**Background**

Test laboratories that run one assay all day pipette the same 200 µL hundreds of times a shift, and adjustable pipettes get set wrong. They need a hand-held, single-channel piston pipette with one fixed volume, which fills and empties disposable tips.

**Goals**

- Deliver 200 µL within ISO 8655-2: mean error ±1.6 µL, scatter 0.6 µL, also after ten minutes in a warm hand.
- Follow the dose with at least 30 µL of air, to clear the last drop. The thumb must feel where the dose ends.
- Need at most 25 mm of thumb travel, 10 N over the dose and 25 N at the end. The plunger must return by itself, even when its seal has lost its grease.
- Shed the tip with the thumb of the holding hand, left or right, at no more than 20 N.
- Let the laboratory trim the volume by at least ±10 µL, in steps of at most 0.6 µL, and reach the piston and its seal, all without tools.

**Constraints**

- 20,000 a year, at a factory cost of no more than 25 euros.
- It takes standard 200 µL tips, 51 mm long, with a mouth of Ø5.2 mm and a collar of Ø6.4 to 7.4 mm. They seat 7 mm up a cone that measures Ø4.75 mm at its end and widens by 0.07 mm per mm.
- With a tip on, it reaches 100 mm deep into a tube of 11 mm bore.
- Stands hold pipettes 35 mm apart, so it may be no wider than that. It weighs at most 110 g.
- It withstands 50 N from the thumb on plunger or ejector, 50 N along the axis when a tip is stabbed on, taken through the hand hold, and 20 N sideways at the cone's end.
- It is used at 5 to 40 °C, wiped with 70% ethanol, and autoclaved whole at 121 °C for 20 minutes.

## Design

Heights count from the lower end of the tip cone.

## Decisions

**1. A 4 mm piston, because of thumb and error.** Ø4 sweeps 12.57 µL per mm, so 200 µL takes 15.92 mm. Ø3 would need 28.3 mm for the dose alone, over the 25 mm allowed. Ø5 needs only 10.2 mm, but 0.1 mm of error then costs 2.0 µL, more than the standard allows. At Ø4 it costs 1.3 µL.

**2. Trim the stroke instead of buying accuracy.** The stroke depends on several parts, and holding them all to a few hundredths would strain the 25 euros. One nut sets the end of the dose instead. Its M14 × 0.75 thread gives 0.75 × 12.57 = 9.4 µL a turn. A lock ring with 20 clicks makes that 0.47 µL a step; on a Ø5 piston it would be 0.74 µL, too coarse. A stop key ends the travel at 1.5 turns each way, ±14 µL. A snap-on panel covers the ring.

**3. Two springs, so the thumb feels the dose end.**
- The return spring (0.6 wire, Ø9, 15 coils) has a rate of 0.128 N/mm. Compressed by 31 mm at rest it gives 4.0 N, and 6.0 N after the dose. I estimate 0.7 N of drag from the greased seal and 2 N from a dry one.
- The stem then meets a seat held against the nut by a second spring, with 6.5 × 1.38 = 9.0 N. The thumb force jumps from 6.7 to 15.6 N.
- The seat goes down another 4 mm, which is 50 µL of air, and the force ends at 21.7 N. One spring alone would give no jump.

**4. A long steel cone, with the works above the tube.** A Ø9 return spring inside a cylinder wall of 1 mm and a sleeve of 0.85 mm measures 12.7 mm, too much for an 11 mm bore. Piston, seal and spring therefore sit above, and only a Ø5.5 tube inside the ejector sleeve goes down. Under 20 N sideways the steel cone bends about 0.5 mm. In glass-filled PPS, about 14 times less stiff, it would bend 7 mm. The steel runs 13.5 mm into solid plastic, which sees 20 × 96.5 / 66.7 = 29 MPa at the cone's upper end. The price is dead air: 7.07 mm² × 75.5 mm = 534 µL in the Ø3 airway alone.

**5. A volume unit that comes out by hand.** Cone, cylinder, seal, piston and return spring form one unit. Two sprung arms with 15° barbs draw its wings against the housing's bulkhead, so it has no end float. The piston's O-ring, 3.8 × 1.5, sits in a 1.3 mm gap, squeezed by 13%. A second one, 5.3 × 1, seals the cone in the cylinder, so tightness doesn't depend on how the plastic shrinks on steel. A retainer keeps the piston in until its arms are pinched.

**6. An ejector on the axis.** A side button suits one hand better than the other; a collar round the stem suits both. It pushes a link with two legs, and the link pushes the sleeve. The legs run inside the Ø27.2 housing. Outside, at 5 mm a side for leg, play and cover, they would make 37 mm, over the stand's spacing. The sleeve idles for 1 mm, so that it never rests on a seated tip, then pushes it almost 6 mm. The legs are PPS-GF40: pinned at the ends, each buckles at about 38 N and carries 25 N of an even push. In PP it would buckle at about 4 N.

**7. A separate grip, for heat.** 534 µL of air grows by 1.8 µL per degree. A grip moulded on the housing would conduct the hand's warmth straight in. Mine is a shell on a T-rail, with an air gap of 3.5 mm at its middle that closes toward the sides. A square latch takes the push that mounts a tip. The rail's foot then sees 50 × 2.65 / 4.9 = 27 MPa. PP yields near 30 MPa, so the housing is PVDF, which yields near 50.

**8. Materials by heat, weight and price.** The autoclave rules out ABS, glue and plain steel.
- PP, the cheapest plastic that survives, makes panel, grip, button, collar, sleeve, retainer and lock ring.
- PPS-GF40 makes cylinder, guide, nut, seat and link, which set the stroke or carry load. Cylinder and guide hold at least 6 cm³; in steel they would add 38 g and break the mass limit.
- PVDF makes housing, stem, seal bush, piston cap and stop key.
- Cone and piston are 316 steel with a DLC coat, the rod is 304, and the O-rings are FKM.

## Making 20,000 a year

- **Injection moulding, 17 parts.** At an assumed 12,000 euros a mould, five years' output carries about 2 euros each; milling these shapes would cost far more. Long bores carry half a degree of draft.
- **Housing:** two cores meet at the bulkhead.
- **Guide:** an unscrewing core forms its thread.
- **Cylinder and piston cap:** moulded round cone and piston, which have grooves to key them.
- **Stem:** its M2 is tapped and its locking hole reamed to Ø2.44 after moulding, because a moulded hole scatters more than the 0.06 mm fit on the rod.
- **Cone:** turned from thick-walled tube. **Piston:** turned, then ground centreless. **Rod:** cold headed, with a rolled thread.
- **Springs:** coiled from stainless wire.
- **Bought:** two O-rings and the tips.

## Assembly

1. Fit the cone seal from below. From above add the greased O-ring, bush, return spring, piston with cap, and retainer.
2. Put the rod through the guide. Add blow-out spring, seat, nut and lock ring.
3. Add link, ejector spring and collar.
4. Press the button into the stem, and screw the rod into it from below.
5. Slide in the stop key and snap this drive into the housing from above, which shuts the key in.
6. Click in the volume unit from below and push on the sleeve.
7. Test for leaks, trim by weighing water, then fit panel and grip.

## Check against the brief

- **Error and scatter:** to be tested; 1.6 µL is 0.13 mm of stroke.
- **Warm hand:** to be tested. The dead air makes this the main risk to accuracy.
- **Clearing air:** met; 50 µL, and 36 µL with the nut trimmed fully down.
- **Felt end of dose:** met, 6.7 to 15.6 N.
- **Thumb travel:** met, 19.9 mm.
- **Thumb force:** met greased, with 6.7 of 10 N and 21.7 of 25 N. Dry it is about 8 and 23 N, which hangs on my guess of 2 N of drag. That has to be measured; above 4 N both limits are passed and the plunger no longer returns fully, so the seal would need less squeeze.
- **Return without grease:** to be tested; 4.0 N against an estimated 2 N.
- **Ejecting with either hand:** met. **At 20 N: missed** for a fully seated tip. I estimate that it hugs the cone with 170 N. At a friction of 0.2 it frees at 170 × (0.2 − 0.035) = 28 N, and the spring makes that 37 N. After a mounting push of only 15 N it takes about 19 N. A shallow ring groove in the cone, inside the tip's collar, must cut the hug to 50 N, which gives 50 × 0.165 + 9 = 17.3 N, and stays under 20 N at a friction of 0.25. Whether it can, with the tip's wall still stretched beside the groove, has to be tested, and so have the tip's hold and tightness. The tip also needs a stop at 7 mm. Without one, a 50 N stab drives it up the grooved cone to the sleeve at 8 mm, where the press is 0.11 mm instead of 0.04: the hug grows to 50 × 0.11 / 0.04 = 138 N, and ejecting takes 138 × 0.165 + 9 = 32 N. How to stop tips whose mouths vary, and still have them seal, has to be worked out.
- **Trim:** met for the steps, 0.47 µL by fingertip. ±10 µL isn't shown: the nut gives ±14 µL, but trimming at the factory uses some of it. Of the 4 µL to spare, 0.33 mm of stroke, the dead air takes about 3.4 µL, as it stretches under 38 mm of hanging liquid. With 298 µL in the chamber and 94 µL in the tip, that is (534 + 298 + 94) × 38 / 10,300. The parts' tolerances have to be added to that, and the nut needs more turns if the sum exceeds 4 µL.
- **Piston and seal without tools:** met for the piston; missed for its O-ring, which sits more than 40 mm down a Ø9.8 barrel, where no finger reaches. The return spring must grip the seal bush, and the bush the O-ring, so that all three come out together; how the bush holds the ring without a leak has to be worked out.
- **Cost:** not costed; 17 moulds are the burden. Parts, moulds and assembly have to be priced against the 25 euros before release.
- **Standard tips:** met, with 0.04 mm of press at 7 mm.
- **Reach:** met; no thicker than Ø9.4 for about 119 mm from the tip's end.
- **Width:** met, 30 mm. **Mass:** met on an estimate of 95 g.
- **50 N on the plunger:** met, 8 MPa on the guide's ribs. **On the ejector:** met for an even push, with the legs at two thirds of their buckling load; met too for a push on the collar's side, which can put all 50 N on one leg. That leg bows by at most 0.84 mm, then leans on the housing. Propped there it buckles only at about 4 × 38 = 152 N, and the bow costs it 50 × 0.84 / 2.5 = 17 MPa, where PPS-GF40 bears over 100. **On the cone:** met, 6.4 MPa on the plastic above it. **Through the grip:** met, 27 MPa.
- **20 N sideways:** met; under 260 MPa in the cone, against a yield of 500.
- **Use at 5 to 40 °C, ethanol and autoclave:** every material is suited; the snap fits are to be tested over repeated cycles.

One more weak spot: pushing a tip to its full seat takes an estimated 170 × (0.2 + 0.035) = 40 N, so many users will stop short of it. The cone's groove would bring that down to 50 × 0.235 = 12 N.

I haven't yet put the cone's groove, the tip's stop or the bush that brings out its O-ring into the model that follows. All three hold up its release, since the brief asks for what they mend.

design.py (build123d, millimetres) builds the pieces and their assembly, and ends with product, the parts list, where each made piece names the folder of its shop programs. Its other words: bodies: what moves as one, the first standing still; joins: how the copies of a body hold; joints: a tree, each at 0 in the pose drawn; holds_by: the pair that keeps a setting, or hand, or load; loose: taken away before the rest moves; stops: copies that meet at the end of a range; followers: pushed along until they touch; springs: their two ends; order: each copy with the way it comes from, and how far; show: about six seconds of the product at work; stands: false if it is held, hung or bolted down; comes_out: pulls right out; pushed: stays until it is moved on; seat: steadied by a rider; limbs: a latch, tab or flap that bends as part of its piece; yearly: how many are made in a year; spec: the ratings, loads, sizes and flows of such a product. Part 1 of 2:

FILE: design.py
"""Fixed-volume air-displacement pipette, 200 µL. Heights (_Z) count from the end of the tip cone."""
from math import pi, radians, tan

from build123d import *


DRAFT = 0.009  # half a degree, on cores and walls
SHUT_OFF = tan(radians(3))  # lean of an edge along which the halves of a mould shut on each other
PLAY = 0.1  # a side, between mouldings
SNUG = 0.05  # a side, where one piece centres another
CLICK = 0.2  # over-travel that lets a catch click in

# Metering: bore x stroke gives the volume in µL
VOLUME, PISTON_R, BLOW_OUT = 200, 2, 4
STROKE = round(VOLUME / (pi * PISTON_R**2), 2)
TRAVEL = STROKE + BLOW_OUT

# Housing and panel
HOUSING_R, HOUSING_Z, HOUSING_TOP = 13.6, 93, 206.5
MOUTH_R, FOOT_R = 12.5, 13.2
FOOT_BORE_R, RECESS_R = 11.8, 12.65
PANEL_W, PANEL_L, PANEL_Z, PANEL_CORNER = 15.5, 95, 149.5, 2.5
STEP_Z, PAD, GROOVE_W = 198, 0.85, 17.5  # wall behind the recesses, grooves for the link
BULKHEAD_Z, BULKHEAD_TOP, LEDGE_R = 108, 110, 10.4  # the volume unit latches on it, the link hooks under its ledges
RIB_X, RIB_Y, RIB_T = 5, 8.6, 1.2  # four ribs carry the guide
HOOK_W, HOOK_ARC, HOOK_REACH = 5.4, 24, PANEL_L / 2 - 2  # panel's hooks
WINDOW_W, WINDOW_H = 14, 19  # a fingertip reaches the lock ring through it

# Grip. Rows: middle of the widest line (y, z), lean of the section, half width, depth on the finger's side, fullness
GRIP_Z, GRIP_CROWN = 118.5, 1.1
GRIP_BORE = (13.75, 16.2)  # an ellipse, which leaves an air gap against the hand's heat
GRIP_ROWS = [(0.3, 114, 0, 15, 17.2, 0.55), (0.3, 128, 0, 15, 18, 0.55), (0.3, 142, 0, 15, 17.5, 0.55), (0.3, 156, 0, 15, 17.7, 0.55),
             (0.3, 170, 0, 15, 18, 0.55), (0.3, 183, 0, 15, 18.2, 0.55), (0.3, 194, 0, 15, 18.2, 0.55), (0.3, 202, 3, 15, 17.8, 0.55),
             (0.6, 207.5, 8, 15, 17.2, 0.55), (3.5, 211, 14, 14.9, 14.8, 0.55), (8, 213.5, 21, 14.6, 11, 0.57), (13, 216.3, 31, 14.1, 7, 0.62),
             (18, 219.3, 45, 13.6, 4, 0.68), (22.5, 221.7, 60, 13.2, 2.6, 0.75), (26.5, 223.2, 76, 12.9, 2.1, 0.78), (30, 223.3, 97, 12.6, 2, 0.78),
             (33.5, 221.8, 117, 12.3, 2, 0.78), (37.5, 219.2, 125, 12, 2, 0.78), (41.5, 216.1, 127, 11.7, 2, 0.78), (44.5, 213.7, 128, 11.3, 2, 0.78),
             (47, 211.7, 128, 10, 1.8, 0.78), (49, 210.1, 128, 6.5, 1.2, 0.78)]
RAIL_Z, RAIL_TOP, RAIL_LEAD, RAIL_EASE, CLAW_L = 120, 192, 2, 0.5, 10  # T-rail under the grip
RAIL_W, RAIL_NECK, RAIL_HEAD_Y, RAIL_Y = 5.2, 2.4, 14.8, 15.8  # its section
CATCH_Z, CATCH_L = 124, 5.5  # gap in the rail; its square end takes the push that mounts a tip
TONGUE_W, TONGUE_ROOT, SLIT, LIP_Y = 8, 142, 1, 21  # the grip's latch, which drops into that gap
CLAW_Y, CLAW_ZS, GRIP_SLIDE = HOUSING_R + PLAY, (TONGUE_ROOT + 1, RAIL_TOP - CLAW_L), RAIL_TOP - HOUSING_Z

# Button, stem and collar
HEIGHT, BUTTON_R, BUTTON_Z, STEM_R = 248, 8.5, 241.3, 5.1
STEM_BORE_R, SPIGOT_L, SPIGOT_BEAD = 4, 6, 0.2
BOSS_R, WEB_H, WEB_T, WAIST_R = 2.4, 8, 2.5, 4.75  # the rod's boss in the stem; the gate lies in a waist
SPOT_R, SPOT_Z, SPOT_POINT = 1, WEB_H + 1.4, 118  # a drill's point takes that gate away
SPOT_DEPTH = SPOT_R / tan(radians(SPOT_POINT / 2))
COLLAR_R, COLLAR_TOP, NECK_R = 13.5, 221.3, 12.35
RIM_Z, RIM_TOP, FLUTES = 213.7, 218.3, 60
NECK_Z, SPRING_SEAT_Z = 205, 218.5
EAR_W, EAR_Z, EYE_Z, EYE_H = 12, 198.5, 201, 3  # the collar's two ears, with eyes for the link's barbs
EJECT = NECK_Z - STEP_Z

# Ejector
SLEEVE_Z = 8
SLEEVE_R, SLEEVE_BORE_R, BELL_R, BELL_TOP = 3.75, 2.9, 13, 92.5
SKIRT_R, SKIRT_BORE_R, SKIRT_TOP = 11.45, 10.35, 102.5
BEAD_Z, BEAD_H, PUSH_Z = 96.5, 3.5, 99  # the link's beads hold the sleeve with about 15 N, its shoulders push it
RING_R, RING_Z, RING_TOP, BARB = 11, 210, 216.5, 0.85  # link's ring in the collar
LEG_W, LEG_X, LEG_R, TOE_X = 6, 9.4, 11.2, 8.6  # link's legs
LUG_X, LUG_Z = 8.1, 152.2  # their lugs keep the drive together until it is in the housing

# Tip cone 200: 4.75 across its end, widening 0.07 a mm
CONE_END_R, CONE_TAPER, CONE_EDGE = 4.75 / 2, 0.07, 0.5
CONE_R, AIRWAY_R, CONE_L = 2.75, 1.5, 96.5
CHAMBER_R, CHAMBER_Z, DRILL_POINT = 2.15, 75.5, 140  # the piston dips into its upper end
LEAD_L, LEAD_SLOPE = 0.8, tan(radians(18))  # lead-ins on the cone's upper end and at the mouth of its seal's gland
KEY_ZS, KEY_W, KEY_R = (90.5, 93.5), 1.5, 2.6  # grooves that key the cone in the cylinder

# Tip 200, the disposable that the cone carries: 5.2 at its mouth, which has 0.04 of press where it seats
TIP_MOUTH_R, TIP_Z, TIP_OFF = 5.2 / 2, 7, 10
TIP_L, TIP_WALL, TIP_END_R, TIP_ORIFICE_R = 51, 0.4, 0.5, 0.25
TIP_COLLAR_R, TIP_COLLAR_L, TIP_RIM_H, TIP_RIB_R, TIP_RIBS = 3.4, 10, 0.6, 3.3, 6
TIP_GAP = SLEEVE_Z - TIP_Z  # the sleeve's idle way
TIP_WEDGE = round(TIP_Z - 2 * (TIP_MOUTH_R - CONE_END_R) / CONE_TAPER, 2)  # its way from the first touch to its seat
CONE_END_H = TIP_L - TIP_Z  # the tip's end is at the floor, and the cone's end so far above it

# Volume unit
NOSE_R, NOSE_Z, BARREL_R, BARREL_BORE_R, BARREL_TOP = 4.6, 80.5, 6.5, 4.9, 143
CONE_SEAL_BORE, CONE_CORD, CONE_SQUEEZE, CONE_GLAND_L = 5.3, 1, 0.2, 2.5
LATCH_W, LATCH_Y, LATCH_R, LATCH_ROOT, TAB_Z = 5, 7.8, 9.7, 133, 87
WEDGE, LATCH_BARB, LATCH_PRELOAD = tan(radians(15)), 1, 0.35  # sloped barbs on sprung arms draw the wings tight
WING_X, WING_W, WING_T, BACKING_Z = TOE_X - 2 * PLAY, 12, 2, 103.5
SEAL_BORE, CORD, GLAND_R, GLAND_Z, GLAND_L, BUSH_Z = 3.8, 1.5, 3.3, 98, 1.65, 101  # the cord is squeezed by 13%, and the gland is 82% full
FLANGE_R, FLANGE_T, SPRING_SPIGOT_R, SPRING_SPIGOT_L, CAP_Z = 4.55, 1.5, 3.7, 6.5, 136.5
PISTON_Z, PISTON_L, PISTON_LEAD, PISTON_EDGE = 96, 43.5, (0.4, 1), 0.3
PISTON_KEY_Z, PISTON_KEY_R = 40, 1.7
RETAINER_Z, RETAINER_H, RETAINER_R, RETAINER_T = 139, 13.5, 5.15, 2
PIN_W, PIN_X, PIN_R, PIN_H = 4, 3.95, 5.85, 2.1

# Drive
ROD_R, ROD_Z, ROD_L, ROD_HEAD_R, ROD_HEAD_H = 1.25, 141, 47, 2.25, 2
SCREW_R, SCREW_PITCH, SCREW_L, ROD_STEP = 1, 0.4, 6, 0.5  # M2 on the rod's end
RUN_OUT = ROD_L + ROD_STEP + SCREW_PITCH  # where that thread ends; the stem is counterbored up to there
SCREW_BLANK_R, HEX_AF, HEX_DEPTH = SCREW_R - 0.325 * SCREW_PITCH, 2, 1.2
TIGHT_R, CORED_R = 1.22, 1.15  # the stem's hole that locks that thread, reamed H7 and as moulded
ROD_HOLE_R = ROD_R + 2 * PLAY
SOCKET_Z, GUIDE_Z, FLOOR_Z, GUIDE_TOP, GUIDE_R = 139, 153, 155, 181, 8.3
CLIP_W, CLIP_Y, CLIP_T, CLIP_R, CLIP_Z, CLIP_TOP = 4, 10.7, 1.1, 11.9, 169, 171.5
CLIP_WINDOW_Z, CLIP_WINDOW_TOP = CLIP_Z - CLICK, CLIP_TOP + CLICK
SEAT_Z, SEAT_R = 166, 6.2
STOP_Z, STOP_T, STOP_Y, STEADY_T = 175.5, 1.2, 6.4, 1.5
NUT_Z, NUT_L, NUT_R, NUT_BORE_R, NUT_SHANK_R = 168, 29, 7, STEM_R + 0.15, 6.5
NUT_PITCH, NUT_TURNS = 0.75, 1.5  # M14 x 0.75: 9.4 µL a turn, 14 µL each way
NUT_RISE = NUT_TURNS * NUT_PITCH
NUT_THREAD_L = STOP_Z - NUT_RISE - NUT_Z
THREAD_TOP = STOP_Z - 1  # above it the guide is counterbored for the stop key and the nut's plain part
SPLINES, SPLINE_W, SPLINE_R, SPLINE_Z, SPLINE_L = 4, 1.6, 7.1, 184, 5
LOCK_R, LOCK_H, NOTCHES = 9.2, 12, 20  # 0.47 µL a click
DOGS, DOG_W, DOG_H = 4, 1.8, 0.3
STEM_Z = NUT_Z + STROKE

# Springs: wire, outside, active coils, free length, lower seat, upper seat
RETURN_SPRING = (0.6, 9, 15, 65, BUSH_Z + FLANGE_T, CAP_Z)  # 4 N at the upper stop, against 0.7 N of seal drag, or 2 N without grease
BLOW_OUT_SPRING = (0.9, 11.5, 3.5, 17.5, FLOOR_Z, SEAT_Z)
EJECTOR_SPRING = (1, 16, 6.5, 46, GUIDE_TOP + LOCK_H, SPRING_SEAT_Z)  # 8 N; also keeps the lock ring on its dogs and the guide on its ribs

ON_BASE, HANGING = (Align.CENTER, Align.CENTER, Align.MIN), (Align.CENTER, Align.MAX)


def point(x, y, z):
    """A place in the product, with its height from the end of the tip cone."""
    return [x, y, CONE_END_H + z]


def outline(*corners, plane=Plane.XZ):
    """A closed sketch through corners (u, v) or, rounded, (u, v, radius)."""
    with BuildSketch(plane) as sketch:
        Polygon(*[corner[:2] for corner in corners], align=None)
        for u, v, radius in (corner for corner in corners if len(corner) == 3):
            fillet(sketch.vertices().sort_by_distance((u, v, 0))[0], radius)
    return sketch.sketch


def bore_r(z):
    """Radius of the housing's drafted bore."""
    return MOUTH_R - DRAFT * (HOUSING_TOP - z)


def pad_r(z):
    """Radius of the bore behind the two recesses."""
    return bore_r(z) - PAD


def foot_r(z):
    """Radius of the bore below the bulkhead."""
    return FOOT_BORE_R - DRAFT * (z - HOUSING_Z)


def housing_upper_room():
    """The inside of the housing above its bulkhead."""
    with BuildPart() as room:
        revolve(outline((0, STEP_Z), (bore_r(STEP_Z), STEP_Z), (MOUTH_R, HOUSING_TOP), (0, HOUSING_TOP)))
        for z in (BULKHEAD_TOP, STEP_Z):
            with BuildSketch(Plane.XY.offset(z)):
                Circle(bore_r(z))
                Rectangle(2 * HOUSING_R, GROOVE_W - 2 * DRAFT * (STEP_Z - z), mode=Mode.INTERSECT)  # grooves for the link's legs
                Circle(pad_r(z))
        loft(ruled=True)
        with BuildSketch(Plane.XY.offset(GUIDE_Z)), GridLocations(2 * RIB_X, 2 * RIB_Y + 3, 2, 2):  # ribs
            Rectangle(RIB_T, 3)
        extrude(amount=BULKHEAD_TOP - GUIDE_Z, taper=-0.6, mode=Mode.SUBTRACT)
        for z, flare in ((BULKHEAD_Z, 0), (BULKHEAD_Z + 0.5, 0), (BULKHEAD_TOP, 1)):  # funnels for the legs
            with BuildSketch(Plane.XY.offset(z)):
                Circle(LEDGE_R + flare)
                Rectangle(2 * HOUSING_R, LEG_W + 4 * PLAY + 2 * flare, mode=Mode.INTERSECT)
        loft(ruled=True)
        with BuildSketch(Plane.XY.offset(BULKHEAD_Z)):  # way for latches and barrel
            Circle(LATCH_R + PLAY)
            Rectangle(LATCH_W + 4 * PLAY, 2 * HOUSING_R, mode=Mode.INTERSECT)
            Circle(BARREL_R + SNUG)
        extrude(amount=BULKHEAD_TOP - BULKHEAD_Z)
    return room.part


def housing_lower_room():
    """The inside of the housing below its bulkhead."""
    with BuildPart() as room:
        revolve(outline((0, HOUSING_Z), (FOOT_BORE_R, HOUSING_Z), (foot_r(BULKHEAD_Z), BULKHEAD_Z), (0, BULKHEAD_Z)))
    return room.part


def rail_section(play, z):
    """The T-rail at height z; with play, the slot that takes it; with less than none, its lead-in."""
    top = RAIL_Y + max(play, 0)
    half = [(RAIL_NECK / 2 + play, RECESS_R - 0.5), (RAIL_NECK / 2 + play, RAIL_HEAD_Y - play), (RAIL_W / 2 + play, RAIL_HEAD_Y - play), (RAIL_W / 2 + play, top)]
    return outline(*half, *[(-x, y) for x, y in reversed(half)], plane=Plane.XY.offset(z))


def make_housing():
    panel_top, gap_z = PANEL_Z + PANEL_L / 2, GRIP_Z + 3
    with BuildPart() as housing:
        revolve(outline((0, HOUSING_Z), (FOOT_R, HOUSING_Z, 0.3), (HOUSING_R, HOUSING_Z + 4.5, 60), (HOUSING_R, HOUSING_TOP, 0.6), (0, HOUSING_TOP)))
        with BuildPart(mode=Mode.SUBTRACT):
            with BuildSketch(Plane.XZ), Locations((0, PANEL_Z)):  # panel's recess
                RectangleRounded(PANEL_W + 2 * PLAY, PANEL_L + 2 * PLAY, PANEL_CORNER + PLAY)
            extrude(amount=HOUSING_R + 1)
            with BuildSketch(Plane.XZ), Locations((0, panel_top)):  # air gap under the grip
                RectangleRounded(PANEL_W, panel_top - gap_z, PANEL_CORNER, align=HANGING)
            extrude(amount=-HOUSING_R - 1)
            Cylinder(RECESS_R, HEIGHT, align=ON_BASE, mode=Mode.SUBTRACT)
        with Locations((0.45 - PANEL_W / 2, -9.5, PANEL_Z)):  # notch for the nail that lifts the panel
            Box(5, 5, 8, align=(Align.MAX, Align.MAX, Align.CENTER), mode=Mode.SUBTRACT)
        with BuildSketch(Plane.XZ):  # calibration window and slot for the panel's lower hook
            with Locations((0, PANEL_Z + HOOK_REACH)):
                RectangleRounded(WINDOW_W, WINDOW_H, 3, align=HANGING)
            with Locations((0, PANEL_Z - HOOK_REACH)):
                RectangleRounded(HOOK_W + 1, 2.2, 0.5, align=(Align.CENTER, Align.MIN))
        extrude(amount=HOUSING_R, mode=Mode.SUBTRACT)
        with BuildSketch(Plane.XZ), Locations((0, CLIP_WINDOW_TOP)):  # windows for the guide's clips
            Rectangle(CLIP_W + 4 * PLAY, CLIP_WINDOW_TOP - CLIP_WINDOW_Z, align=HANGING)
        extrude(amount=HOUSING_R, both=True, mode=Mode.SUBTRACT)
        for low, high in ((RAIL_Z, CATCH_Z), (CATCH_Z + CATCH_L, CLIP_WINDOW_Z), (CLIP_WINDOW_TOP, RAIL_TOP)):  # rail, open at the latch and the clip's window
            loft([rail_section(-RAIL_EASE, low), rail_section(0, low + RAIL_LEAD), rail_section(0, high)], ruled=True)
        with Locations((0, RECESS_R - 1, RAIL_TOP)):  # its end stop
            Box(RAIL_W + 3, RAIL_Y - RECESS_R + 0.5, 2, align=(Align.CENTER, Align.MIN, Align.MIN))
        add([housing_upper_room(), housing_lower_room()], mode=Mode.SUBTRACT)
    return housing.part


def hook_walls():
    """For each end of the panel, the radius of the wall that its hook lies on."""
    return {1: pad_r(PANEL_Z + HOOK_REACH), -1: foot_r(PANEL_Z - HOOK_REACH)}


def make_panel():
    with BuildPart() as panel:
        with BuildSketch(Plane.XZ):
            RectangleRounded(PANEL_W, PANEL_L, PANEL_CORNER)
        extrude(amount=HOUSING_R + 1)
        Cylinder(HOUSING_R + 0.1, 2 * PANEL_L, rotation=(0, 0, 90), mode=Mode.INTERSECT)
        fillet(panel.faces().sort_by(Axis.Y)[0].edges(), 0.3)
        Cylinder(RECESS_R, 2 * PANEL_L, rotation=(0, 0, 90), mode=Mode.SUBTRACT)
        for end, wall in hook_walls().items():  # hooks; the panel bows to let them in
            hook = [(RECESS_R + 0.1, -1.15), (RECESS_R + 0.1, -0.15), (wall, -0.15), (wall, 0.6), (wall - 0.4, 0.6), (wall - 1.1, -0.2), (wall - 1.1, -1.15)]
            revolve(outline(*[(-r, end * (HOOK_REACH + z)) for r, z in hook], plane=Plane.YZ.rotated((0, 0, -HOOK_ARC / 2))), revolution_arc=HOOK_ARC)
    return panel.part


def grip_section(y, z, lean, half, depth, full):
    """A rounded face toward the fingers and a crowned one toward the thumb."""
    sides = [Edge.make_spline([(half, 0), (0, rise), (-half, 0)], [(0, 3 * k * rise), (-3 * k * half, 0), (0, -3 * k * rise)], parameters=[0, 1, 2], scale=False)
             for rise, k in ((depth, full), (-min(GRIP_CROWN, 0.6 * depth), 0.52))]
    return Location((0, y, z), (-lean, 0, 0)) * Face(Wire(sides))


def faired(rows):
    """The rows, with one more between each two on a cubic through their neighbours."""
    padded, more = [rows[0], *rows, rows[-1]], [rows[0]]
    for four in zip(padded, padded[1:], padded[2:], padded[3:]):
        more += [[(9 * (b + c) - a - d) / 16 for a, b, c, d in zip(*four)], four[2]]
    return more


def grip_room():
    """What the grip leaves free round housing and collar."""
    with BuildPart() as room:
        with BuildSketch(Plane.XY.offset(GRIP_Z - 10)):
            Ellipse(*GRIP_BORE)
            Polygon((-GRIP_BORE[0], 0), (-GRIP_BORE[0] - 1, -HOUSING_R - 5), (GRIP_BORE[0] + 1, -HOUSING_R - 5), (GRIP_BORE[0], 0), align=None)
        extrude(amount=HEIGHT - GRIP_Z + 10)
    return room.part


def latch_room():
    """The slits beside the grip's latch, and the room for a fingertip under its lip."""
    with BuildPart() as room:
        with BuildSketch(Plane.XZ), Locations((0, TONGUE_ROOT)), GridLocations(TONGUE_W + SLIT, 0, 2, 1):
            RectangleRounded(SLIT, TONGUE_ROOT - GRIP_Z + 1, 0.4, align=HANGING)
        extrude(amount=-LIP_Y - 1)
        extrude(outline((CLAW_Y, GRIP_Z - 1), (LIP_Y - 0.8, GRIP_Z - 1), (GRIP_BORE[1], CATCH_Z - 0.5), (CLAW_Y, CATCH_Z - 0.5), plane=Plane.YZ), amount=TONGUE_W / 2 + SLIT / 2, both=True)
    return room.part


def make_grip():
    with BuildPart() as grip:
        loft([grip_section(*row) for row in faired(GRIP_ROWS)])
        extrude(outline((-3, GRIP_Z + 4), (0.8, GRIP_Z, 2), (25, GRIP_Z), (25, GRIP_Z - 8), (-3, GRIP_Z - 8), plane=Plane.YZ), amount=20, both=True, mode=Mode.SUBTRACT)
        extrude(outline((0, GRIP_Z + 0.05), (20, GRIP_Z + 0.35), (0, GRIP_Z - 8), (-20, GRIP_Z + 0.35)), amount=25, both=True, mode=Mode.SUBTRACT)  # draft on the lower end
        lip = [(RAIL_HEAD_Y, GRIP_Z + 0.1), (LIP_Y, GRIP_Z + 0.1), (LIP_Y, GRIP_Z + 1.6), (RAIL_HEAD_Y, CATCH_Z + 5)]
        extrude(outline(*lip, plane=Plane.YZ), amount=TONGUE_W / 2 + SLIT / 2, both=True, taper=1)  # the lip that lifts the latch
        add([grip_room(), latch_room()], mode=Mode.SUBTRACT)
        nose = [(GRIP_BORE[1] + 0.3, CATCH_Z + CLICK), (RAIL_HEAD_Y, CATCH_Z + CLICK), (RAIL_HEAD_Y, CATCH_Z + 1.2), (RAIL_Y + PLAY, CATCH_Z + CATCH_L - 1),
                (RAIL_Y + PLAY, CLAW_ZS[0]), (GRIP_BORE[1] + 0.3, CLAW_ZS[0])]
        extrude(outline(*nose, plane=Plane.YZ), amount=RAIL_W / 2, both=True)  # its square nose, and a rib that the rail backs under load
        for low in CLAW_ZS:  # claws on the rail
            with Locations((0, CLAW_Y, low)):
                Box(RAIL_W + 3, GRIP_BORE[1] - CLAW_Y + 0.2, CLAW_L, align=(Align.CENTER, Align.MIN, Align.MIN))
            extrude(rail_section(PLAY, low), amount=CLAW_L, mode=Mode.SUBTRACT)
    return grip.part


def beaded(r, top):
    """Corners of the button's spigot with its ring bead, or of its seat in the stem."""
    return [(r - DRAFT * down + bead, top - down) for down, bead in ((0, 0), (3, 0), (3.4, SPIGOT_BEAD), (4.1, SPIGOT_BEAD), (5, 0))]


def make_button():
    top, plug = HEIGHT - BUTTON_Z, STEM_BORE_R + 0.04
    with BuildPart() as button:
        with BuildSketch(Plane.XZ) as section:
            with BuildLine():
                Polyline((BUTTON_R - 0.05, 4.6), (BUTTON_R, 1.8), (STEM_R + 0.2, 1), (STEM_R, 0), *beaded(plug, 0),
                         (plug - 0.35, -SPIGOT_L), (2.6, -SPIGOT_L), (2.4, top - 2), (0, top - 2), (0, top))
                TangentArc((0, top), (BUTTON_R - 0.05, 4.6), tangent=(1, 0))
            make_face()
            fillet(section.vertices().filter_by_position(Axis.X, STEM_R + 0.1, BUTTON_R), 0.8)
        revolve()
    return button.part


def make_stem(moulded=False):
    """Its lower end meets the blow-out seat at the first stop. The rod's thread holds it, and the tight hole below that locks the thread."""
    length, step, web_top, tight = BUTTON_Z - STEM_Z, ROD_Z + ROD_L - STEM_Z, WEB_H + WEB_T, CORED_R if moulded else TIGHT_R
    waist = [(STEM_R, WEB_H - 0.5), (WAIST_R, WEB_H + 0.3), (WAIST_R, web_top), (STEM_R, web_top + 0.8)]
    thread, clear, tapped_r = ROD_Z + RUN_OUT - STEM_Z, SCREW_R + SNUG, SCREW_R - SCREW_PITCH / 2 if moulded else SCREW_R
    boss = [(tapped_r, web_top), (tapped_r, thread), (clear, thread), (clear, step + ROD_R - clear), (tight, step + ROD_R - tight), (tight, 0.5), (ROD_R + 0.2, 0),
            (BOSS_R, 0), (BOSS_R + 0.1, WEB_H, 0.5), (STEM_BORE_R - 0.2, WEB_H, 0.5), (STEM_BORE_R - 0.1, 0)]
    with BuildPart() as stem:
        revolve(outline((STEM_R, 0, 0.3), *waist, (STEM_R, length, 0.2), *beaded(STEM_BORE_R, length), (STEM_BORE_R - DRAFT * (length - web_top), web_top, 1), *boss))
        if not moulded:
            with Locations(Plane((0, WAIST_R, SPOT_Z), z_dir=(0, -1, 0))):  # where the gate was
                Cone(SPOT_R, 0, SPOT_DEPTH, align=ON_BASE, mode=Mode.SUBTRACT)
    return stem.part


def make_collar():
    """The ejector's button; its neck stops on the step in the housing."""
    bore = RING_R + SNUG
    with BuildPart() as collar:
        revolve(outline((bore + 0.2, EAR_Z), (NECK_R - 0.2, EAR_Z), (NECK_R, RIM_Z), (COLLAR_R - 0.08, RIM_Z, 0.3), (COLLAR_R, RIM_TOP + 0.3, 1),
                        (9.5, COLLAR_TOP - 0.6, 15), (STEM_R + 0.2, COLLAR_TOP, 0.3),
                        (STEM_R + 0.27, RING_TOP), (6.6, RING_TOP), (6.7, SPRING_SEAT_Z, 0.3), (8.4, SPRING_SEAT_Z, 0.4), (8.6, RING_TOP), (bore, RING_TOP)))  # spring's seat
        for side in (1, -1):  # two ears are left below the neck
            extrude(outline((side * EAR_W / 2, EAR_Z), (side * (EAR_W / 2 + 0.2), NECK_Z), (side * COLLAR_R, NECK_Z), (side * COLLAR_R, EAR_Z), plane=Plane.YZ), amount=COLLAR_R, both=True, mode=Mode.SUBTRACT)
        with Locations((0, 0, EYE_Z)):  # their eyes
            Box(2 * COLLAR_R, LEG_W + 4 * PLAY, EYE_H, align=ON_BASE, mode=Mode.SUBTRACT)
        with Locations((0, 0, RIM_Z)), PolarLocations(COLLAR_R + 0.15, FLUTES):
            Cone(0.5, 0.42, RIM_TOP - RIM_Z - 1, align=ON_BASE, mode=Mode.SUBTRACT)
    return collar.part


def make_link():
    """A ring in the collar and two legs down to the sleeve."""
    toe, end, top, thick = SKIRT_BORE_R - 0.15, BEAD_Z - 4, RING_TOP - CLICK, BULKHEAD_TOP + EJECT + 1
    bead = [(toe - 0.5, end), (LEG_R, BEAD_Z - 1.1), (LEG_R, BEAD_Z - 0.6), (toe, BEAD_Z + 0.1)]  # sloped both ways: the sleeve pushes on and pulls off
    hook = [(toe, PUSH_Z), (LEG_R, PUSH_Z, 0.3), (LEG_R, BULKHEAD_Z), (toe, BULKHEAD_Z), (toe, thick - 2.5), (LEG_R, thick)]  # pushes the sleeve, and stops under the bulkhead
    barb = [(RING_R, EYE_Z), (RING_R + BARB, EYE_Z), (RING_R + BARB, EYE_Z + 0.7), (RING_R, EYE_Z + EYE_H - CLICK)]
    with BuildPart() as link:
        revolve(outline((0, end), *bead, *hook, (LEG_R, EAR_Z - 2), (RING_R, EAR_Z), *barb, (RING_R, top, 0.3), (LEG_X + 0.1, top), (LEG_X, RING_Z), (0, RING_Z)))
        for side in (1, -1):  # legs, with pointed toes
            flank = [(LEG_W / 2 - 1.2, end), (LEG_W / 2, BEAD_Z - 1.1), (LEG_W / 2, RING_Z), (HOUSING_R, RING_Z), (HOUSING_R, end)]
            extrude(outline(*[(side * y, z) for y, z in flank], plane=Plane.YZ), amount=HOUSING_R, both=True, mode=Mode.SUBTRACT)
        inside = [(TOE_X, 0), (TOE_X, thick), (LEG_X, thick + 3), (LEG_X, LUG_Z - 5), (LUG_X, LUG_Z - 2), (LUG_X, LUG_Z), (LEG_X, LUG_Z), (LEG_X, RING_Z)]
        extrude(outline(*inside, *[(-x, z) for x, z in reversed(inside)]), amount=LEG_W, both=True, mode=Mode.SUBTRACT)
    return link.part


def sleeve_room():
    """The inside of the sleeve."""
    with BuildPart() as room:
        revolve(outline((0, SLEEVE_Z), (SLEEVE_BORE_R, SLEEVE_Z), (3.7, 79, 3), (9.2, 82, 2), (SKIRT_BORE_R - 0.15, 86, 5), (SKIRT_BORE_R, SKIRT_TOP), (0, SKIRT_TOP)))
    return room.part


def make_sleeve():
    """Its bore is smaller than the collar of a tip 200."""
    slot, flare = LEG_W / 2 + 2 * PLAY, SKIRT_TOP - PUSH_Z
    with BuildPart() as sleeve:
        revolve(outline((0, SLEEVE_Z), (SLEEVE_R, SLEEVE_Z, 0.5), (4.7, 77.6, 3), (10, 80.2, 3), (12.4, 86.5, 22), (BELL_R, BELL_TOP, 0.3),
                        (SKIRT_R, BELL_TOP), (SKIRT_R, SKIRT_TOP), (0, SKIRT_TOP)))
        add(sleeve_room(), mode=Mode.SUBTRACT)
        with BuildSketch(Plane.YZ):  # windows for the link's beads, and V-notches that steer them there
            with Locations((0, BEAD_Z)):
                Rectangle(2 * slot, BEAD_H, align=HANGING)
            Polygon((-slot, PUSH_Z), (slot, PUSH_Z), (slot + flare, SKIRT_TOP), (-slot - flare, SKIRT_TOP), align=None)
        extrude(amount=BELL_R, both=True, mode=Mode.SUBTRACT)
    return sleeve.part


def make_cone():
    """Tip cone 200. Its steel runs through the sleeve's narrow tube, up into the cylinder's thick end."""
    taper_l = 2 * (CONE_R - CONE_END_R) / CONE_TAPER
    with BuildPart() as cone:
        revolve(outline((AIRWAY_R, 0), (CONE_END_R, 0, CONE_EDGE), (CONE_R, taper_l), (CONE_R, CONE_L - LEAD_L), (CONE_R - LEAD_SLOPE * LEAD_L, CONE_L),
                        (CHAMBER_R, CONE_L), (CHAMBER_R, CHAMBER_Z), (AIRWAY_R, CHAMBER_Z - (CHAMBER_R - AIRWAY_R) / tan(radians(DRILL_POINT / 2)))))
        for z in KEY_ZS:
            revolve(outline((KEY_R, z), (CONE_R, z), (CONE_R, z + KEY_W), (KEY_R, z + KEY_W)), mode=Mode.SUBTRACT)
    return cone.part


def make_tip():
    """Tip 200, hanging from its mouth. Its thin collar wedges on the cone, the sleeve pushes its rim, and its ribs stand on the rack."""
    under_rim, throat = (TIP_MOUTH_R - CONE_TAPER * down / 2 for down in (TIP_RIM_H, TIP_COLLAR_L))
    with BuildPart() as tip:
        revolve(outline((0, 0), (TIP_COLLAR_R, 0), (TIP_COLLAR_R, -TIP_RIM_H), (under_rim + TIP_WALL, -TIP_RIM_H),
                        (throat + TIP_WALL, -TIP_COLLAR_L), (TIP_END_R, -TIP_L), (0, -TIP_L)))
        with Locations((0, 0, -TIP_COLLAR_L)), PolarLocations(TIP_RIB_R / 2, TIP_RIBS, 90):
            Box(TIP_RIB_R, TIP_WALL, TIP_COLLAR_L - TIP_RIM_H, align=ON_BASE)
        revolve(outline((0, 0), (TIP_MOUTH_R, 0), (throat, -TIP_COLLAR_L), (TIP_ORIFICE_R, -TIP_L), (0, -TIP_L)), mode=Mode.SUBTRACT)
    return tip.part


def cylinder_room():
    """Seal gland and spring barrel."""
    with BuildPart() as room:
        revolve(outline((0, CONE_L), (CHAMBER_R + PLAY, CONE_L), (CHAMBER_R + PLAY, GLAND_Z), (GLAND_R, GLAND_Z), (GLAND_R, BUSH_Z, 0.3),
                        (BARREL_BORE_R, BUSH_Z), (BARREL_BORE_R + DRAFT * (BARREL_TOP - BUSH_Z), BARREL_TOP), (0, BARREL_TOP)))
    return room.part


def cone_gland():
    """Room for the O-ring that seals the cone in the cylinder."""
    r = CONE_R + CONE_CORD * (1 - CONE_SQUEEZE)
    with BuildPart() as room:
        revolve(outline((0, NOSE_Z), (r + LEAD_SLOPE * LEAD_L, NOSE_Z), (r, NOSE_Z + LEAD_L, 1), (r, NOSE_Z + CONE_GLAND_L), (0, NOSE_Z + CONE_GLAND_L)))
    return room.part


def make_cylinder():
    """Body of the volume unit."""
    seat = BULKHEAD_TOP - WEDGE * (PLAY + LATCH_PRELOAD)  # the arms are drawn as moulded; fitted, they are bent in by the preload
    barb = [(LATCH_R, seat), (LATCH_R + LATCH_BARB, seat + WEDGE * LATCH_BARB), (LATCH_R + LATCH_BARB, BULKHEAD_TOP + 0.9), (LATCH_R, BULKHEAD_TOP + 3.5)]
    wing = [(WING_X, BULKHEAD_Z - WING_T), (WING_X, BULKHEAD_Z - 1), (WING_X - 0.6, BULKHEAD_Z)]
    backing = [(NOSE_R, BUSH_Z - 1), (WING_X, BACKING_Z), (WING_X, BULKHEAD_Z - WING_T)]
    with BuildPart() as cylinder:
        revolve(outline((0, TAB_Z), (LATCH_R + 0.3, TAB_Z, 0.4), (LATCH_R + 0.3, TAB_Z + 4), (LATCH_R, TAB_Z + 5), *barb,
                        (LATCH_R, LATCH_ROOT + 1.5, 1), (BARREL_R - 1, LATCH_ROOT + 3.5), (0, LATCH_ROOT + 3.5)))  # two latch arms with tab and barb
        Box(LATCH_W, 2 * HOUSING_R, HEIGHT, align=ON_BASE, mode=Mode.INTERSECT)
        inside = [(LATCH_Y + 0.4, TAB_Z), (LATCH_Y + 0.4, BUSH_Z), (LATCH_Y, BULKHEAD_TOP), (LATCH_Y, LATCH_ROOT, 0.8)]
        extrude(outline(*inside, *[(-y, *rest) for y, *rest in reversed(inside)], plane=Plane.YZ), amount=LATCH_W, both=True, mode=Mode.SUBTRACT)
        revolve(outline((0, NOSE_Z), (NOSE_R, NOSE_Z, 0.3), (NOSE_R, CONE_L - 1, 3), (BARREL_BORE_R + 1.1, BUSH_Z - 0.5, 2),
                        (BARREL_R, BULKHEAD_Z), (BARREL_R, BARREL_TOP, 0.4), (0, BARREL_TOP)))
        for half, width in ((wing, WING_W), (backing, WING_T)):  # wings take the push that mounts a tip; their ribs back the link's toes
            extrude(outline(*half, *[(-x, z) for x, z in reversed(half)]), amount=width / 2, both=True)
        with Locations((0, 0, RETAINER_Z + 0.3)):  # windows for the retainer
            Box(2 * BARREL_R, PIN_W + 2 * PLAY, PIN_H - 0.3, align=ON_BASE, mode=Mode.SUBTRACT)
        add([cylinder_room(), cone_gland(), make_cone()], mode=Mode.SUBTRACT)
        Cylinder(CHAMBER_R, CONE_L, align=ON_BASE, mode=Mode.SUBTRACT)
    return cylinder.part


def make_o_ring(bore=SEAL_BORE, cord=CORD):
    """Greased, and squeezed between piston and gland."""
    with BuildPart() as ring:
        Torus((bore + cord) / 2, cord / 2)
    return ring.part


def make_cone_seal():
    """An O-ring between cone and cylinder, held by its squeeze."""
    return make_o_ring(CONE_SEAL_BORE, CONE_CORD)


def make_bush():
    """Its nose centres it and shuts the gland; its spigot keeps the return spring straight."""
    nose, top, bore = GLAND_Z + GLAND_L - BUSH_Z, FLANGE_T + SPRING_SPIGOT_L, PISTON_R + PLAY
    with BuildPart() as bush:
        revolve(outline((bore, nose), (GLAND_R - SNUG, nose), (GLAND_R - SNUG, 0), (FLANGE_R, 0), (FLANGE_R, FLANGE_T), (SPRING_SPIGOT_R, FLANGE_T),
                        (SPRING_SPIGOT_R - 0.1, top, 0.6), (bore + 0.1, top, 0.4)))
    return bush.part


def make_piston():
    """A ground pin with a lead-in for the seal and a groove that keys its cap."""
    with BuildPart() as piston:
        revolve(outline((0, 0), (PISTON_R - PISTON_LEAD[0], 0), (PISTON_R, PISTON_LEAD[1]), (PISTON_R, PISTON_L - PISTON_EDGE), (PISTON_R - PISTON_EDGE, PISTON_L), (0, PISTON_L)))
        with Locations((0, 0, PISTON_KEY_Z)):
            Cylinder(PISTON_R, KEY_W, align=ON_BASE, mode=Mode.SUBTRACT)
            Cylinder(PISTON_KEY_R, KEY_W, align=ON_BASE)
    return piston.part


def make_cap():
    """The spring flange, moulded on the piston."""
    top = ROD_Z - CAP_Z
    with BuildPart() as cap:
        revolve(outline((0, -SPRING_SPIGOT_L), (SPRING_SPIGOT_R - 0.1, -SPRING_SPIGOT_L, 0.6), (SPRING_SPIGOT_R, 0), (FLANGE_R, 0), (FLANGE_R, FLANGE_T),
                        (3.1, FLANGE_T, 0.3), (3, top, 0.4), (0, top)))
        add(Pos(0, 0, PISTON_Z - CAP_Z) * make_piston(), mode=Mode.SUBTRACT)
    return cap.part


def arm_half_width(z):
    """The retainer's arms widen from their pins to the ring."""
    return PIN_W / 2 + SHUT_OFF * (z - PIN_H)


def make_retainer():
    """Keeps the piston in when the volume unit is out. Its two arms stand above the cylinder, and a pinch frees their pins."""
    under = RETAINER_H - RETAINER_T
    with BuildPart() as retainer:
        revolve(outline((0, 0), (RETAINER_R - 0.2, 0), (PIN_R, PIN_H - 0.5), (PIN_R, PIN_H), (RETAINER_R, PIN_H), (RETAINER_R - DRAFT * (RETAINER_H - PIN_H), RETAINER_H, 0.4),
                        (3.2, RETAINER_H), (3.2, under), (0, under)))
        extrude(outline((-PIN_X, 0), (PIN_X, 0), (PIN_X - 0.2, under, 0.4), (0.2 - PIN_X, under, 0.4)), amount=BARREL_R, both=True, mode=Mode.SUBTRACT)
        for side in (1, -1):
            extrude(outline((side * arm_half_width(0), 0), (side * arm_half_width(under), under), (side * BARREL_R, under), (side * BARREL_R, 0), plane=Plane.YZ), amount=BARREL_R, both=True, mode=Mode.SUBTRACT)
    return retainer.part


def make_rod():
    """Its head is the upper stop and drives the piston; its other end is screwed into the stem."""
    tip = ROD_L + SCREW_L
    with BuildPart() as rod:
        revolve(outline((0, 0), (ROD_HEAD_R, 0, 0.5), (ROD_HEAD_R, ROD_HEAD_H, 0.2), (ROD_R, ROD_HEAD_H, 0.2), (ROD_R, ROD_L), (SCREW_BLANK_R, ROD_L + ROD_R - SCREW_BLANK_R),
                        (SCREW_BLANK_R, RUN_OUT), (SCREW_R, RUN_OUT), (SCREW_R, tip), (0, tip)))
        with BuildSketch():
            RegularPolygon(HEX_AF / 2, 6, major_radius=False)
        extrude(amount=HEX_DEPTH, mode=Mode.SUBTRACT)
    return rod.part


def steady_r():
    """Radius of what centres the guide's upper end in the housing."""
    return pad_r(STOP_Z - STEADY_T) - SNUG


def guide_mouth():
    """The counterbore above the guide's thread."""
    with BuildPart() as mouth, Locations((0, 0, THREAD_TOP)):
        Cone(NUT_R + PLAY, NUT_R + PLAY + DRAFT * (GUIDE_TOP - THREAD_TOP), GUIDE_TOP - THREAD_TOP, align=ON_BASE)
    return mouth.part


def dogs(count, inner, outer, z):
    """Radial ridges with shallow flanks: the guide's dogs, and the lock ring's notches."""
    with BuildPart() as ridges:
        for k in range(count):
            plane = Plane.YZ.rotated((0, 0, 360 * k / count)).offset(inner)
            extrude(outline((-DOG_W / 2, z), (DOG_W / 2, z), (0, z + DOG_H), plane=plane), amount=outer - inner, dir=plane.z_dir)
    return ridges.part


def make_guide():
    """Carries the upper stop, the lower stop and the nut; its socket steadies the cylinder."""
    stop, steady, flange, socket = ROD_Z + ROD_HEAD_H, STOP_Z - STEADY_T, pad_r(GUIDE_Z) - SNUG, BARREL_R + SNUG
    with BuildPart() as guide:
        revolve(outline((ROD_HOLE_R + 0.3, stop), (2.6, stop), (2.8, GUIDE_Z, 0.5), (socket - DRAFT * (GUIDE_Z - BARREL_TOP), GUIDE_Z, 0.4),
                        (socket + DRAFT * (BARREL_TOP - SOCKET_Z), SOCKET_Z, 0.5), (7.65, SOCKET_Z), (7.8, GUIDE_Z),
                        (flange, GUIDE_Z), (flange, FLOOR_Z), (GUIDE_R, FLOOR_Z, 0.5), (GUIDE_R, steady, 0.5), (steady_r() - 0.4, steady),
                        (steady_r(), steady + 0.5), (steady_r(), STOP_Z), (GUIDE_R, STOP_Z), (GUIDE_R, GUIDE_TOP), (NUT_R, GUIDE_TOP), (NUT_R, SEAT_Z),
                        (SEAT_R + 0.35, SEAT_Z), (SEAT_R + 0.25, FLOOR_Z, 0.4), (ROD_HOLE_R, FLOOR_Z)))
        add(guide_mouth(), mode=Mode.SUBTRACT)
        inner = CLIP_Y - CLIP_T
        clip = [(inner - 0.7, FLOOR_Z - 0.5), (CLIP_Y + 0.2, FLOOR_Z - 0.5), (CLIP_Y + 0.2, FLOOR_Z), (CLIP_Y, FLOOR_Z + 2), (CLIP_Y, CLIP_Z), (CLIP_R, CLIP_TOP - 0.6), (CLIP_R, CLIP_TOP),
                (inner, CLIP_TOP), (inner, FLOOR_Z, 0.6), (inner - 0.7, FLOOR_Z)]
        for side in (1, -1):  # clips keep it in when the button is pulled
            extrude(outline(*[(side * y, *rest) for y, *rest in clip], plane=Plane.YZ), amount=CLIP_W / 2, both=True)
        Cylinder(CLIP_R - 0.02, HEIGHT, align=ON_BASE, mode=Mode.INTERSECT)  # their barbs are round, like the bore that they pass
        Box(2 * LEG_X - 4 * PLAY, 2 * HOUSING_R, HEIGHT, align=ON_BASE, mode=Mode.INTERSECT)  # flats for the link's legs
        with Locations((0, STOP_Y, STOP_Z)):  # slot for the stop key
            Box(2 * GUIDE_R, GUIDE_R, STOP_T + PLAY, align=(Align.CENTER, Align.MIN, Align.MIN), mode=Mode.SUBTRACT)
        add(dogs(DOGS, SPLINE_R + 0.2, GUIDE_R - 0.1, GUIDE_TOP))
    return guide.part


def make_key():
    """Lies in the guide's slot, shut in by the housing, and ends the nut's travel both ways."""
    with BuildPart() as key:
        with BuildSketch():
            Circle(steady_r())
            with Locations((0, STOP_Y)):
                Rectangle(2 * NUT_R, HOUSING_R, align=(Align.CENTER, Align.MIN), mode=Mode.INTERSECT)
        extrude(amount=STOP_T)
    return key.part


def make_seat():
    """Its flange is the first stop, its skirt the second."""
    top, foot = NUT_Z - SEAT_Z, FLOOR_Z + BLOW_OUT - SEAT_Z
    with BuildPart() as seat:
        revolve(outline((3.1, foot), (4.3, foot), (4.5, 0), (SEAT_R, 0, 0.3), (SEAT_R, top), (ROD_HOLE_R, top), (ROD_HOLE_R, 0), (2.9, 0, 0.5)))
    return seat.part


def make_nut():
    """Its lower face sets the first stop, and its bore guides the stem."""
    neck_top = NUT_THREAD_L + STOP_T + 2 * NUT_RISE
    with BuildPart() as nut:
        revolve(outline((NUT_BORE_R + DRAFT * NUT_L, 0), (NUT_R, 0), (NUT_R, NUT_THREAD_L), (STOP_Y - PLAY, NUT_THREAD_L), (STOP_Y - PLAY, neck_top),  # neck for the stop key
                        (NUT_R, neck_top), (NUT_R, neck_top + 1.5), (NUT_SHANK_R, neck_top + 1.5), (NUT_SHANK_R, NUT_L, 0.3), (NUT_BORE_R, NUT_L)))
        with Locations((0, 0, SPLINE_Z - NUT_Z)), PolarLocations(SPLINE_R - 0.6, SPLINES):  # splines
            Box(1.2, SPLINE_W, SPLINE_L, align=ON_BASE)
    return nut.part


def make_lock():
    """A thumbwheel that turns the nut, and clicks over the guide's dogs under the ejector spring."""
    bore = NUT_SHANK_R + PLAY
    with BuildPart() as lock:
        revolve(outline((bore + DRAFT * LOCK_H, 0), (LOCK_R, 0), (LOCK_R - DRAFT * LOCK_H, LOCK_H), (bore, LOCK_H)))
        with BuildSketch(), PolarLocations(SPLINE_R + 2 * PLAY - 0.6, SPLINES):  # keyways
            Rectangle(1.2, SPLINE_W + 4 * PLAY)
        extrude(amount=LOCK_H - 1.5, taper=0.55, mode=Mode.SUBTRACT)
        add(dogs(NOTCHES, SPLINE_R, GUIDE_R + 0.2, 0), mode=Mode.SUBTRACT)
        with Locations((0, 0, 1)), PolarLocations(LOCK_R + 0.2, NOTCHES, 180 / NOTCHES):  # flutes for the thumb
            Cone(0.9, 1, LOCK_H - 1, align=ON_BASE, mode=Mode.SUBTRACT)
    return lock.part

def make_spring(wire, outside, coils, free, low, high):
    with BuildPart() as spring:
        Cylinder(outside / 2, high - low, align=ON_BASE)
        Cylinder(outside / 2 - wire, high - low, align=ON_BASE, mode=Mode.SUBTRACT)
    return spring.part


def make_return_spring():
    return make_spring(*RETURN_SPRING)


def make_blow_out_spring():
    return make_spring(*BLOW_OUT_SPRING)


def make_ejector_spring():
    return make_spring(*EJECTOR_SPRING)


if __name__ == "__main__":
    assembly = Compound(children=[
        Location(point(0, 0, 0)) * make_housing(),  # Housing-1
        Location(point(0, 0, PANEL_Z)) * make_panel(),  # Panel-1
        Location(point(0, 0, 0)) * make_grip(),  # Grip-1
        Location(point(0, 0, BUTTON_Z)) * make_button(),  # Button-1
        Location(point(0, 0, STEM_Z)) * make_stem(),  # Stem-1
        Location(point(0, 0, ROD_Z)) * make_rod(),  # Rod-1
        Location(point(0, 0, 0)) * make_collar(),  # Collar-1
        Location(point(0, 0, 0)) * make_link(),  # Ejector link-1
        Location(point(0, 0, 0)) * make_sleeve(),  # Ejector sleeve-1
        Location(point(0, 0, 0)) * make_cone(),  # Tip cone-1
        Location(point(0, 0, 0)) * make_cylinder(),  # Cylinder-1
        Location(point(0, 0, NOSE_Z + CONE_GLAND_L - CONE_CORD / 2)) * make_cone_seal(),  # Cone seal-1
        Location(point(0, 0, GLAND_Z + CORD / 2)) * make_o_ring(),  # O-ring-1
        Location(point(0, 0, BUSH_Z)) * make_bush(),  # Seal bush-1
        Location(point(0, 0, PISTON_Z)) * make_piston(),  # Piston-1
        Location(point(0, 0, CAP_Z)) * make_cap(),  # Piston cap-1
        Location(point(0, 0, RETAINER_Z)) * make_retainer(),  # Retainer-1
        Location(point(0, 0, 0)) * make_guide(),  # Guide-1
        Location(point(0, 0, SEAT_Z)) * make_seat(),  # Blow-out seat-1
        Location(point(0, 0, NUT_Z)) * make_nut(),  # Calibration nut-1
        Location(point(0, 0, STOP_Z)) * make_key(),  # Stop key-1
        Location(point(0, 0, GUIDE_TOP)) * make_lock(),  # Lock ring-1
        Location(point(0, 0, RETURN_SPRING[4])) * make_return_spring(),  # Return spring-1
        Location(point(0, 0, BLOW_OUT_SPRING[4])) * make_blow_out_spring(),  # Blow-out spring-1
        Location(point(0, 0, EJECTOR_SPRING[4])) * make_ejector_spring(),  # Ejector spring-1
        Location(point(0, 0, TIP_Z)) * make_tip(),  # Tip-1
    ])

UP, DOWN, HELD_AT = [0, 0, 1], [0, 0, -1], point(13, -4, PANEL_Z)
PPS, STEEL, WIRE = "PPS-GF40", "stainless steel 316", "stainless spring steel 301"
SHEAR_MODULUS, SEAL_DRAG, LATCH_LIFT = 70000, 0.7, 5  # MPa, of that wire; N, greased; degrees
TIP_HUG, TIP_FRICTION = 170, 0.2  # N, with which the seated tip presses on the cone all round; PP on DLC
TIP_PUSH, TIP_HOLD = (round(TIP_HUG * (TIP_FRICTION + way * CONE_TAPER / 2)) for way in (1, -1))  # N, to seat it and to free it
WHITE, GREY, BLACK, DLC = "#e4e8eb plastic", "#c4c7cc plastic", "#26272a plastic", "#1e1f22 DLC"


def seated(copy, spring, low, high):
    return {"copy": copy, "from": [low, point(0, 0, spring[4])], "to": [high, point(0, 0, spring[5])]}


def force(spring, travel=0):
    """What a spring pushes with, in N, after that travel."""
    wire, outside, coils, free, low, high = spring
    return SHEAR_MODULUS * wire**4 / (8 * (outside - wire) ** 3 * coils) * (free - (high - low) + travel)


def stroke(travels, drag):
    """The thumb's force along the plunger's way."""
    return [[t, round(force(RETURN_SPRING, t) + (force(BLOW_OUT_SPRING, t - STROKE) if t > STROKE else 0) + drag, 1)] for t in travels]


def back(travels):
    return [[t, -newtons] for t, newtons in stroke(travels, -SEAL_DRAG)]


def thumb(act, curve, *more):
    return {"act": act, "joint": "plunger", "from": curve[0][0], "to": curve[-1][0], "grip": "Button-1", "at": point(0, 0, HEIGHT), "hold": "Housing-1",
            "by": ["Return spring-1", ["O-ring-1", "Piston-1"], *more], "curve": curve, "source": "worked"}


product = {
    "name": "Fixed-volume pipette, 200 µL",
    "yearly": 20000,
    "stands": False,
    "pieces": {
        "Housing": {"folder": "housing", "material": "PVDF", "finish": WHITE},
        "Panel": {"folder": "panel", "material": "PP", "finish": "#3a3b3d plastic"},
        "Grip": {"folder": "grip", "material": "PP", "finish": GREY},
        "Button": {"folder": "button", "material": "PP", "finish": "#e0bc22 plastic"},
        "Stem": {"folder": "stem", "material": "PVDF", "finish": BLACK,
                 "threads": [{"male": False, "d": 2 * SCREW_R, "pitch": SCREW_PITCH, "from": [0, 0, ROD_Z + RUN_OUT - STEM_Z], "to": [0, 0, WEB_H + WEB_T]}]},
        "Rod": {"folder": "rod", "material": "stainless steel 304", "finish": "stainless steel",
                "threads": [{"male": True, "d": 2 * SCREW_R, "pitch": SCREW_PITCH, "from": [0, 0, ROD_L + SCREW_L], "to": [0, 0, RUN_OUT]}]},
        "Collar": {"folder": "collar", "material": "PP", "finish": "#d3d7da plastic"},
        "Ejector link": {"folder": "link", "material": PPS, "finish": BLACK},
        "Ejector sleeve": {"folder": "sleeve", "material": "PP", "finish": WHITE},
        "Tip cone": {"folder": "cone", "material": STEEL, "finish": DLC},  # cold-drawn 316 with a yield of 500 MPa
        "Cylinder": {"folder": "cylinder", "material": PPS, "finish": BLACK},
        "Cone seal": {"bought": f"ORING {CONE_SEAL_BORE}x{CONE_CORD}", "material": "rubber FKM"},
        "O-ring": {"bought": f"ORING {SEAL_BORE}x{CORD}", "material": "rubber FKM"},
        "Seal bush": {"folder": "bush", "material": "PVDF", "finish": WHITE},
        "Piston": {"folder": "piston", "material": STEEL, "finish": DLC},
        "Piston cap": {"folder": "cap", "material": "PVDF", "finish": WHITE},
        "Retainer": {"folder": "retainer", "material": "PP", "finish": GREY},
        "Guide": {"folder": "guide", "material": PPS, "finish": BLACK,
                  "threads": [{"male": False, "d": 2 * NUT_R, "pitch": NUT_PITCH, "from": [0, 0, THREAD_TOP], "to": [0, 0, SEAT_Z]}]},
        "Blow-out seat": {"folder": "seat", "material": PPS, "finish": BLACK},
        "Calibration nut": {"folder": "nut", "material": PPS, "finish": BLACK,
                            "threads": [{"male": True, "d": 2 * NUT_R, "pitch": NUT_PITCH, "from": [0, 0, 0], "to": [0, 0, NUT_THREAD_L]}]},
        "Stop key": {"folder": "key", "material": "PVDF", "finish": WHITE},
        "Lock ring": {"folder": "lock", "material": "PP", "finish": WHITE},
        "Return spring": {"folder": "return_spring", "material": WIRE, "finish": "stainless steel"},
        "Blow-out spring": {"folder": "blow_out_spring", "material": WIRE, "finish": "stainless steel"},
        "Ejector spring": {"folder": "ejector_spring", "material": WIRE, "finish": "stainless steel"},
        "Tip": {"bought": "pipette tip 200 µL", "material": "PP medical", "finish": "clear"},  # a disposable
    },
    "bodies": {
        "frame": ["Housing-1"],
        "plunger": ["Button-1", "Stem-1", "Rod-1"],
        "piston": ["Piston-1", "Piston cap-1"],
        "seat": ["Blow-out seat-1"],
        "ejector": ["Collar-1", "Ejector link-1", "Ejector sleeve-1"],
        "nut": ["Calibration nut-1"],
        "lock": ["Lock ring-1"],
        "grip": ["Grip-1"],
        "tip": ["Tip-1"],
    },
    "joins": [
        ["Button-1", "Stem-1", "press"], ["Rod-1", "Stem-1", "press"],  # over a ring bead, and behind the rod's thread
        ["Piston cap-1", "Piston-1", "overmould"], ["Cylinder-1", "Tip cone-1", "overmould"],
        ["Cone seal-1", "Cylinder-1", "press"],
        ["Collar-1", "Ejector link-1", "snap"], ["Ejector sleeve-1", "Ejector link-1", "snap"],  # the collar has 0.2 of lost motion
        ["Guide-1", "Housing-1", "snap"], ["Cylinder-1", "Housing-1", "snap"], ["Panel-1", "Housing-1", "snap"], ["Retainer-1", "Cylinder-1", "snap"],
    ],
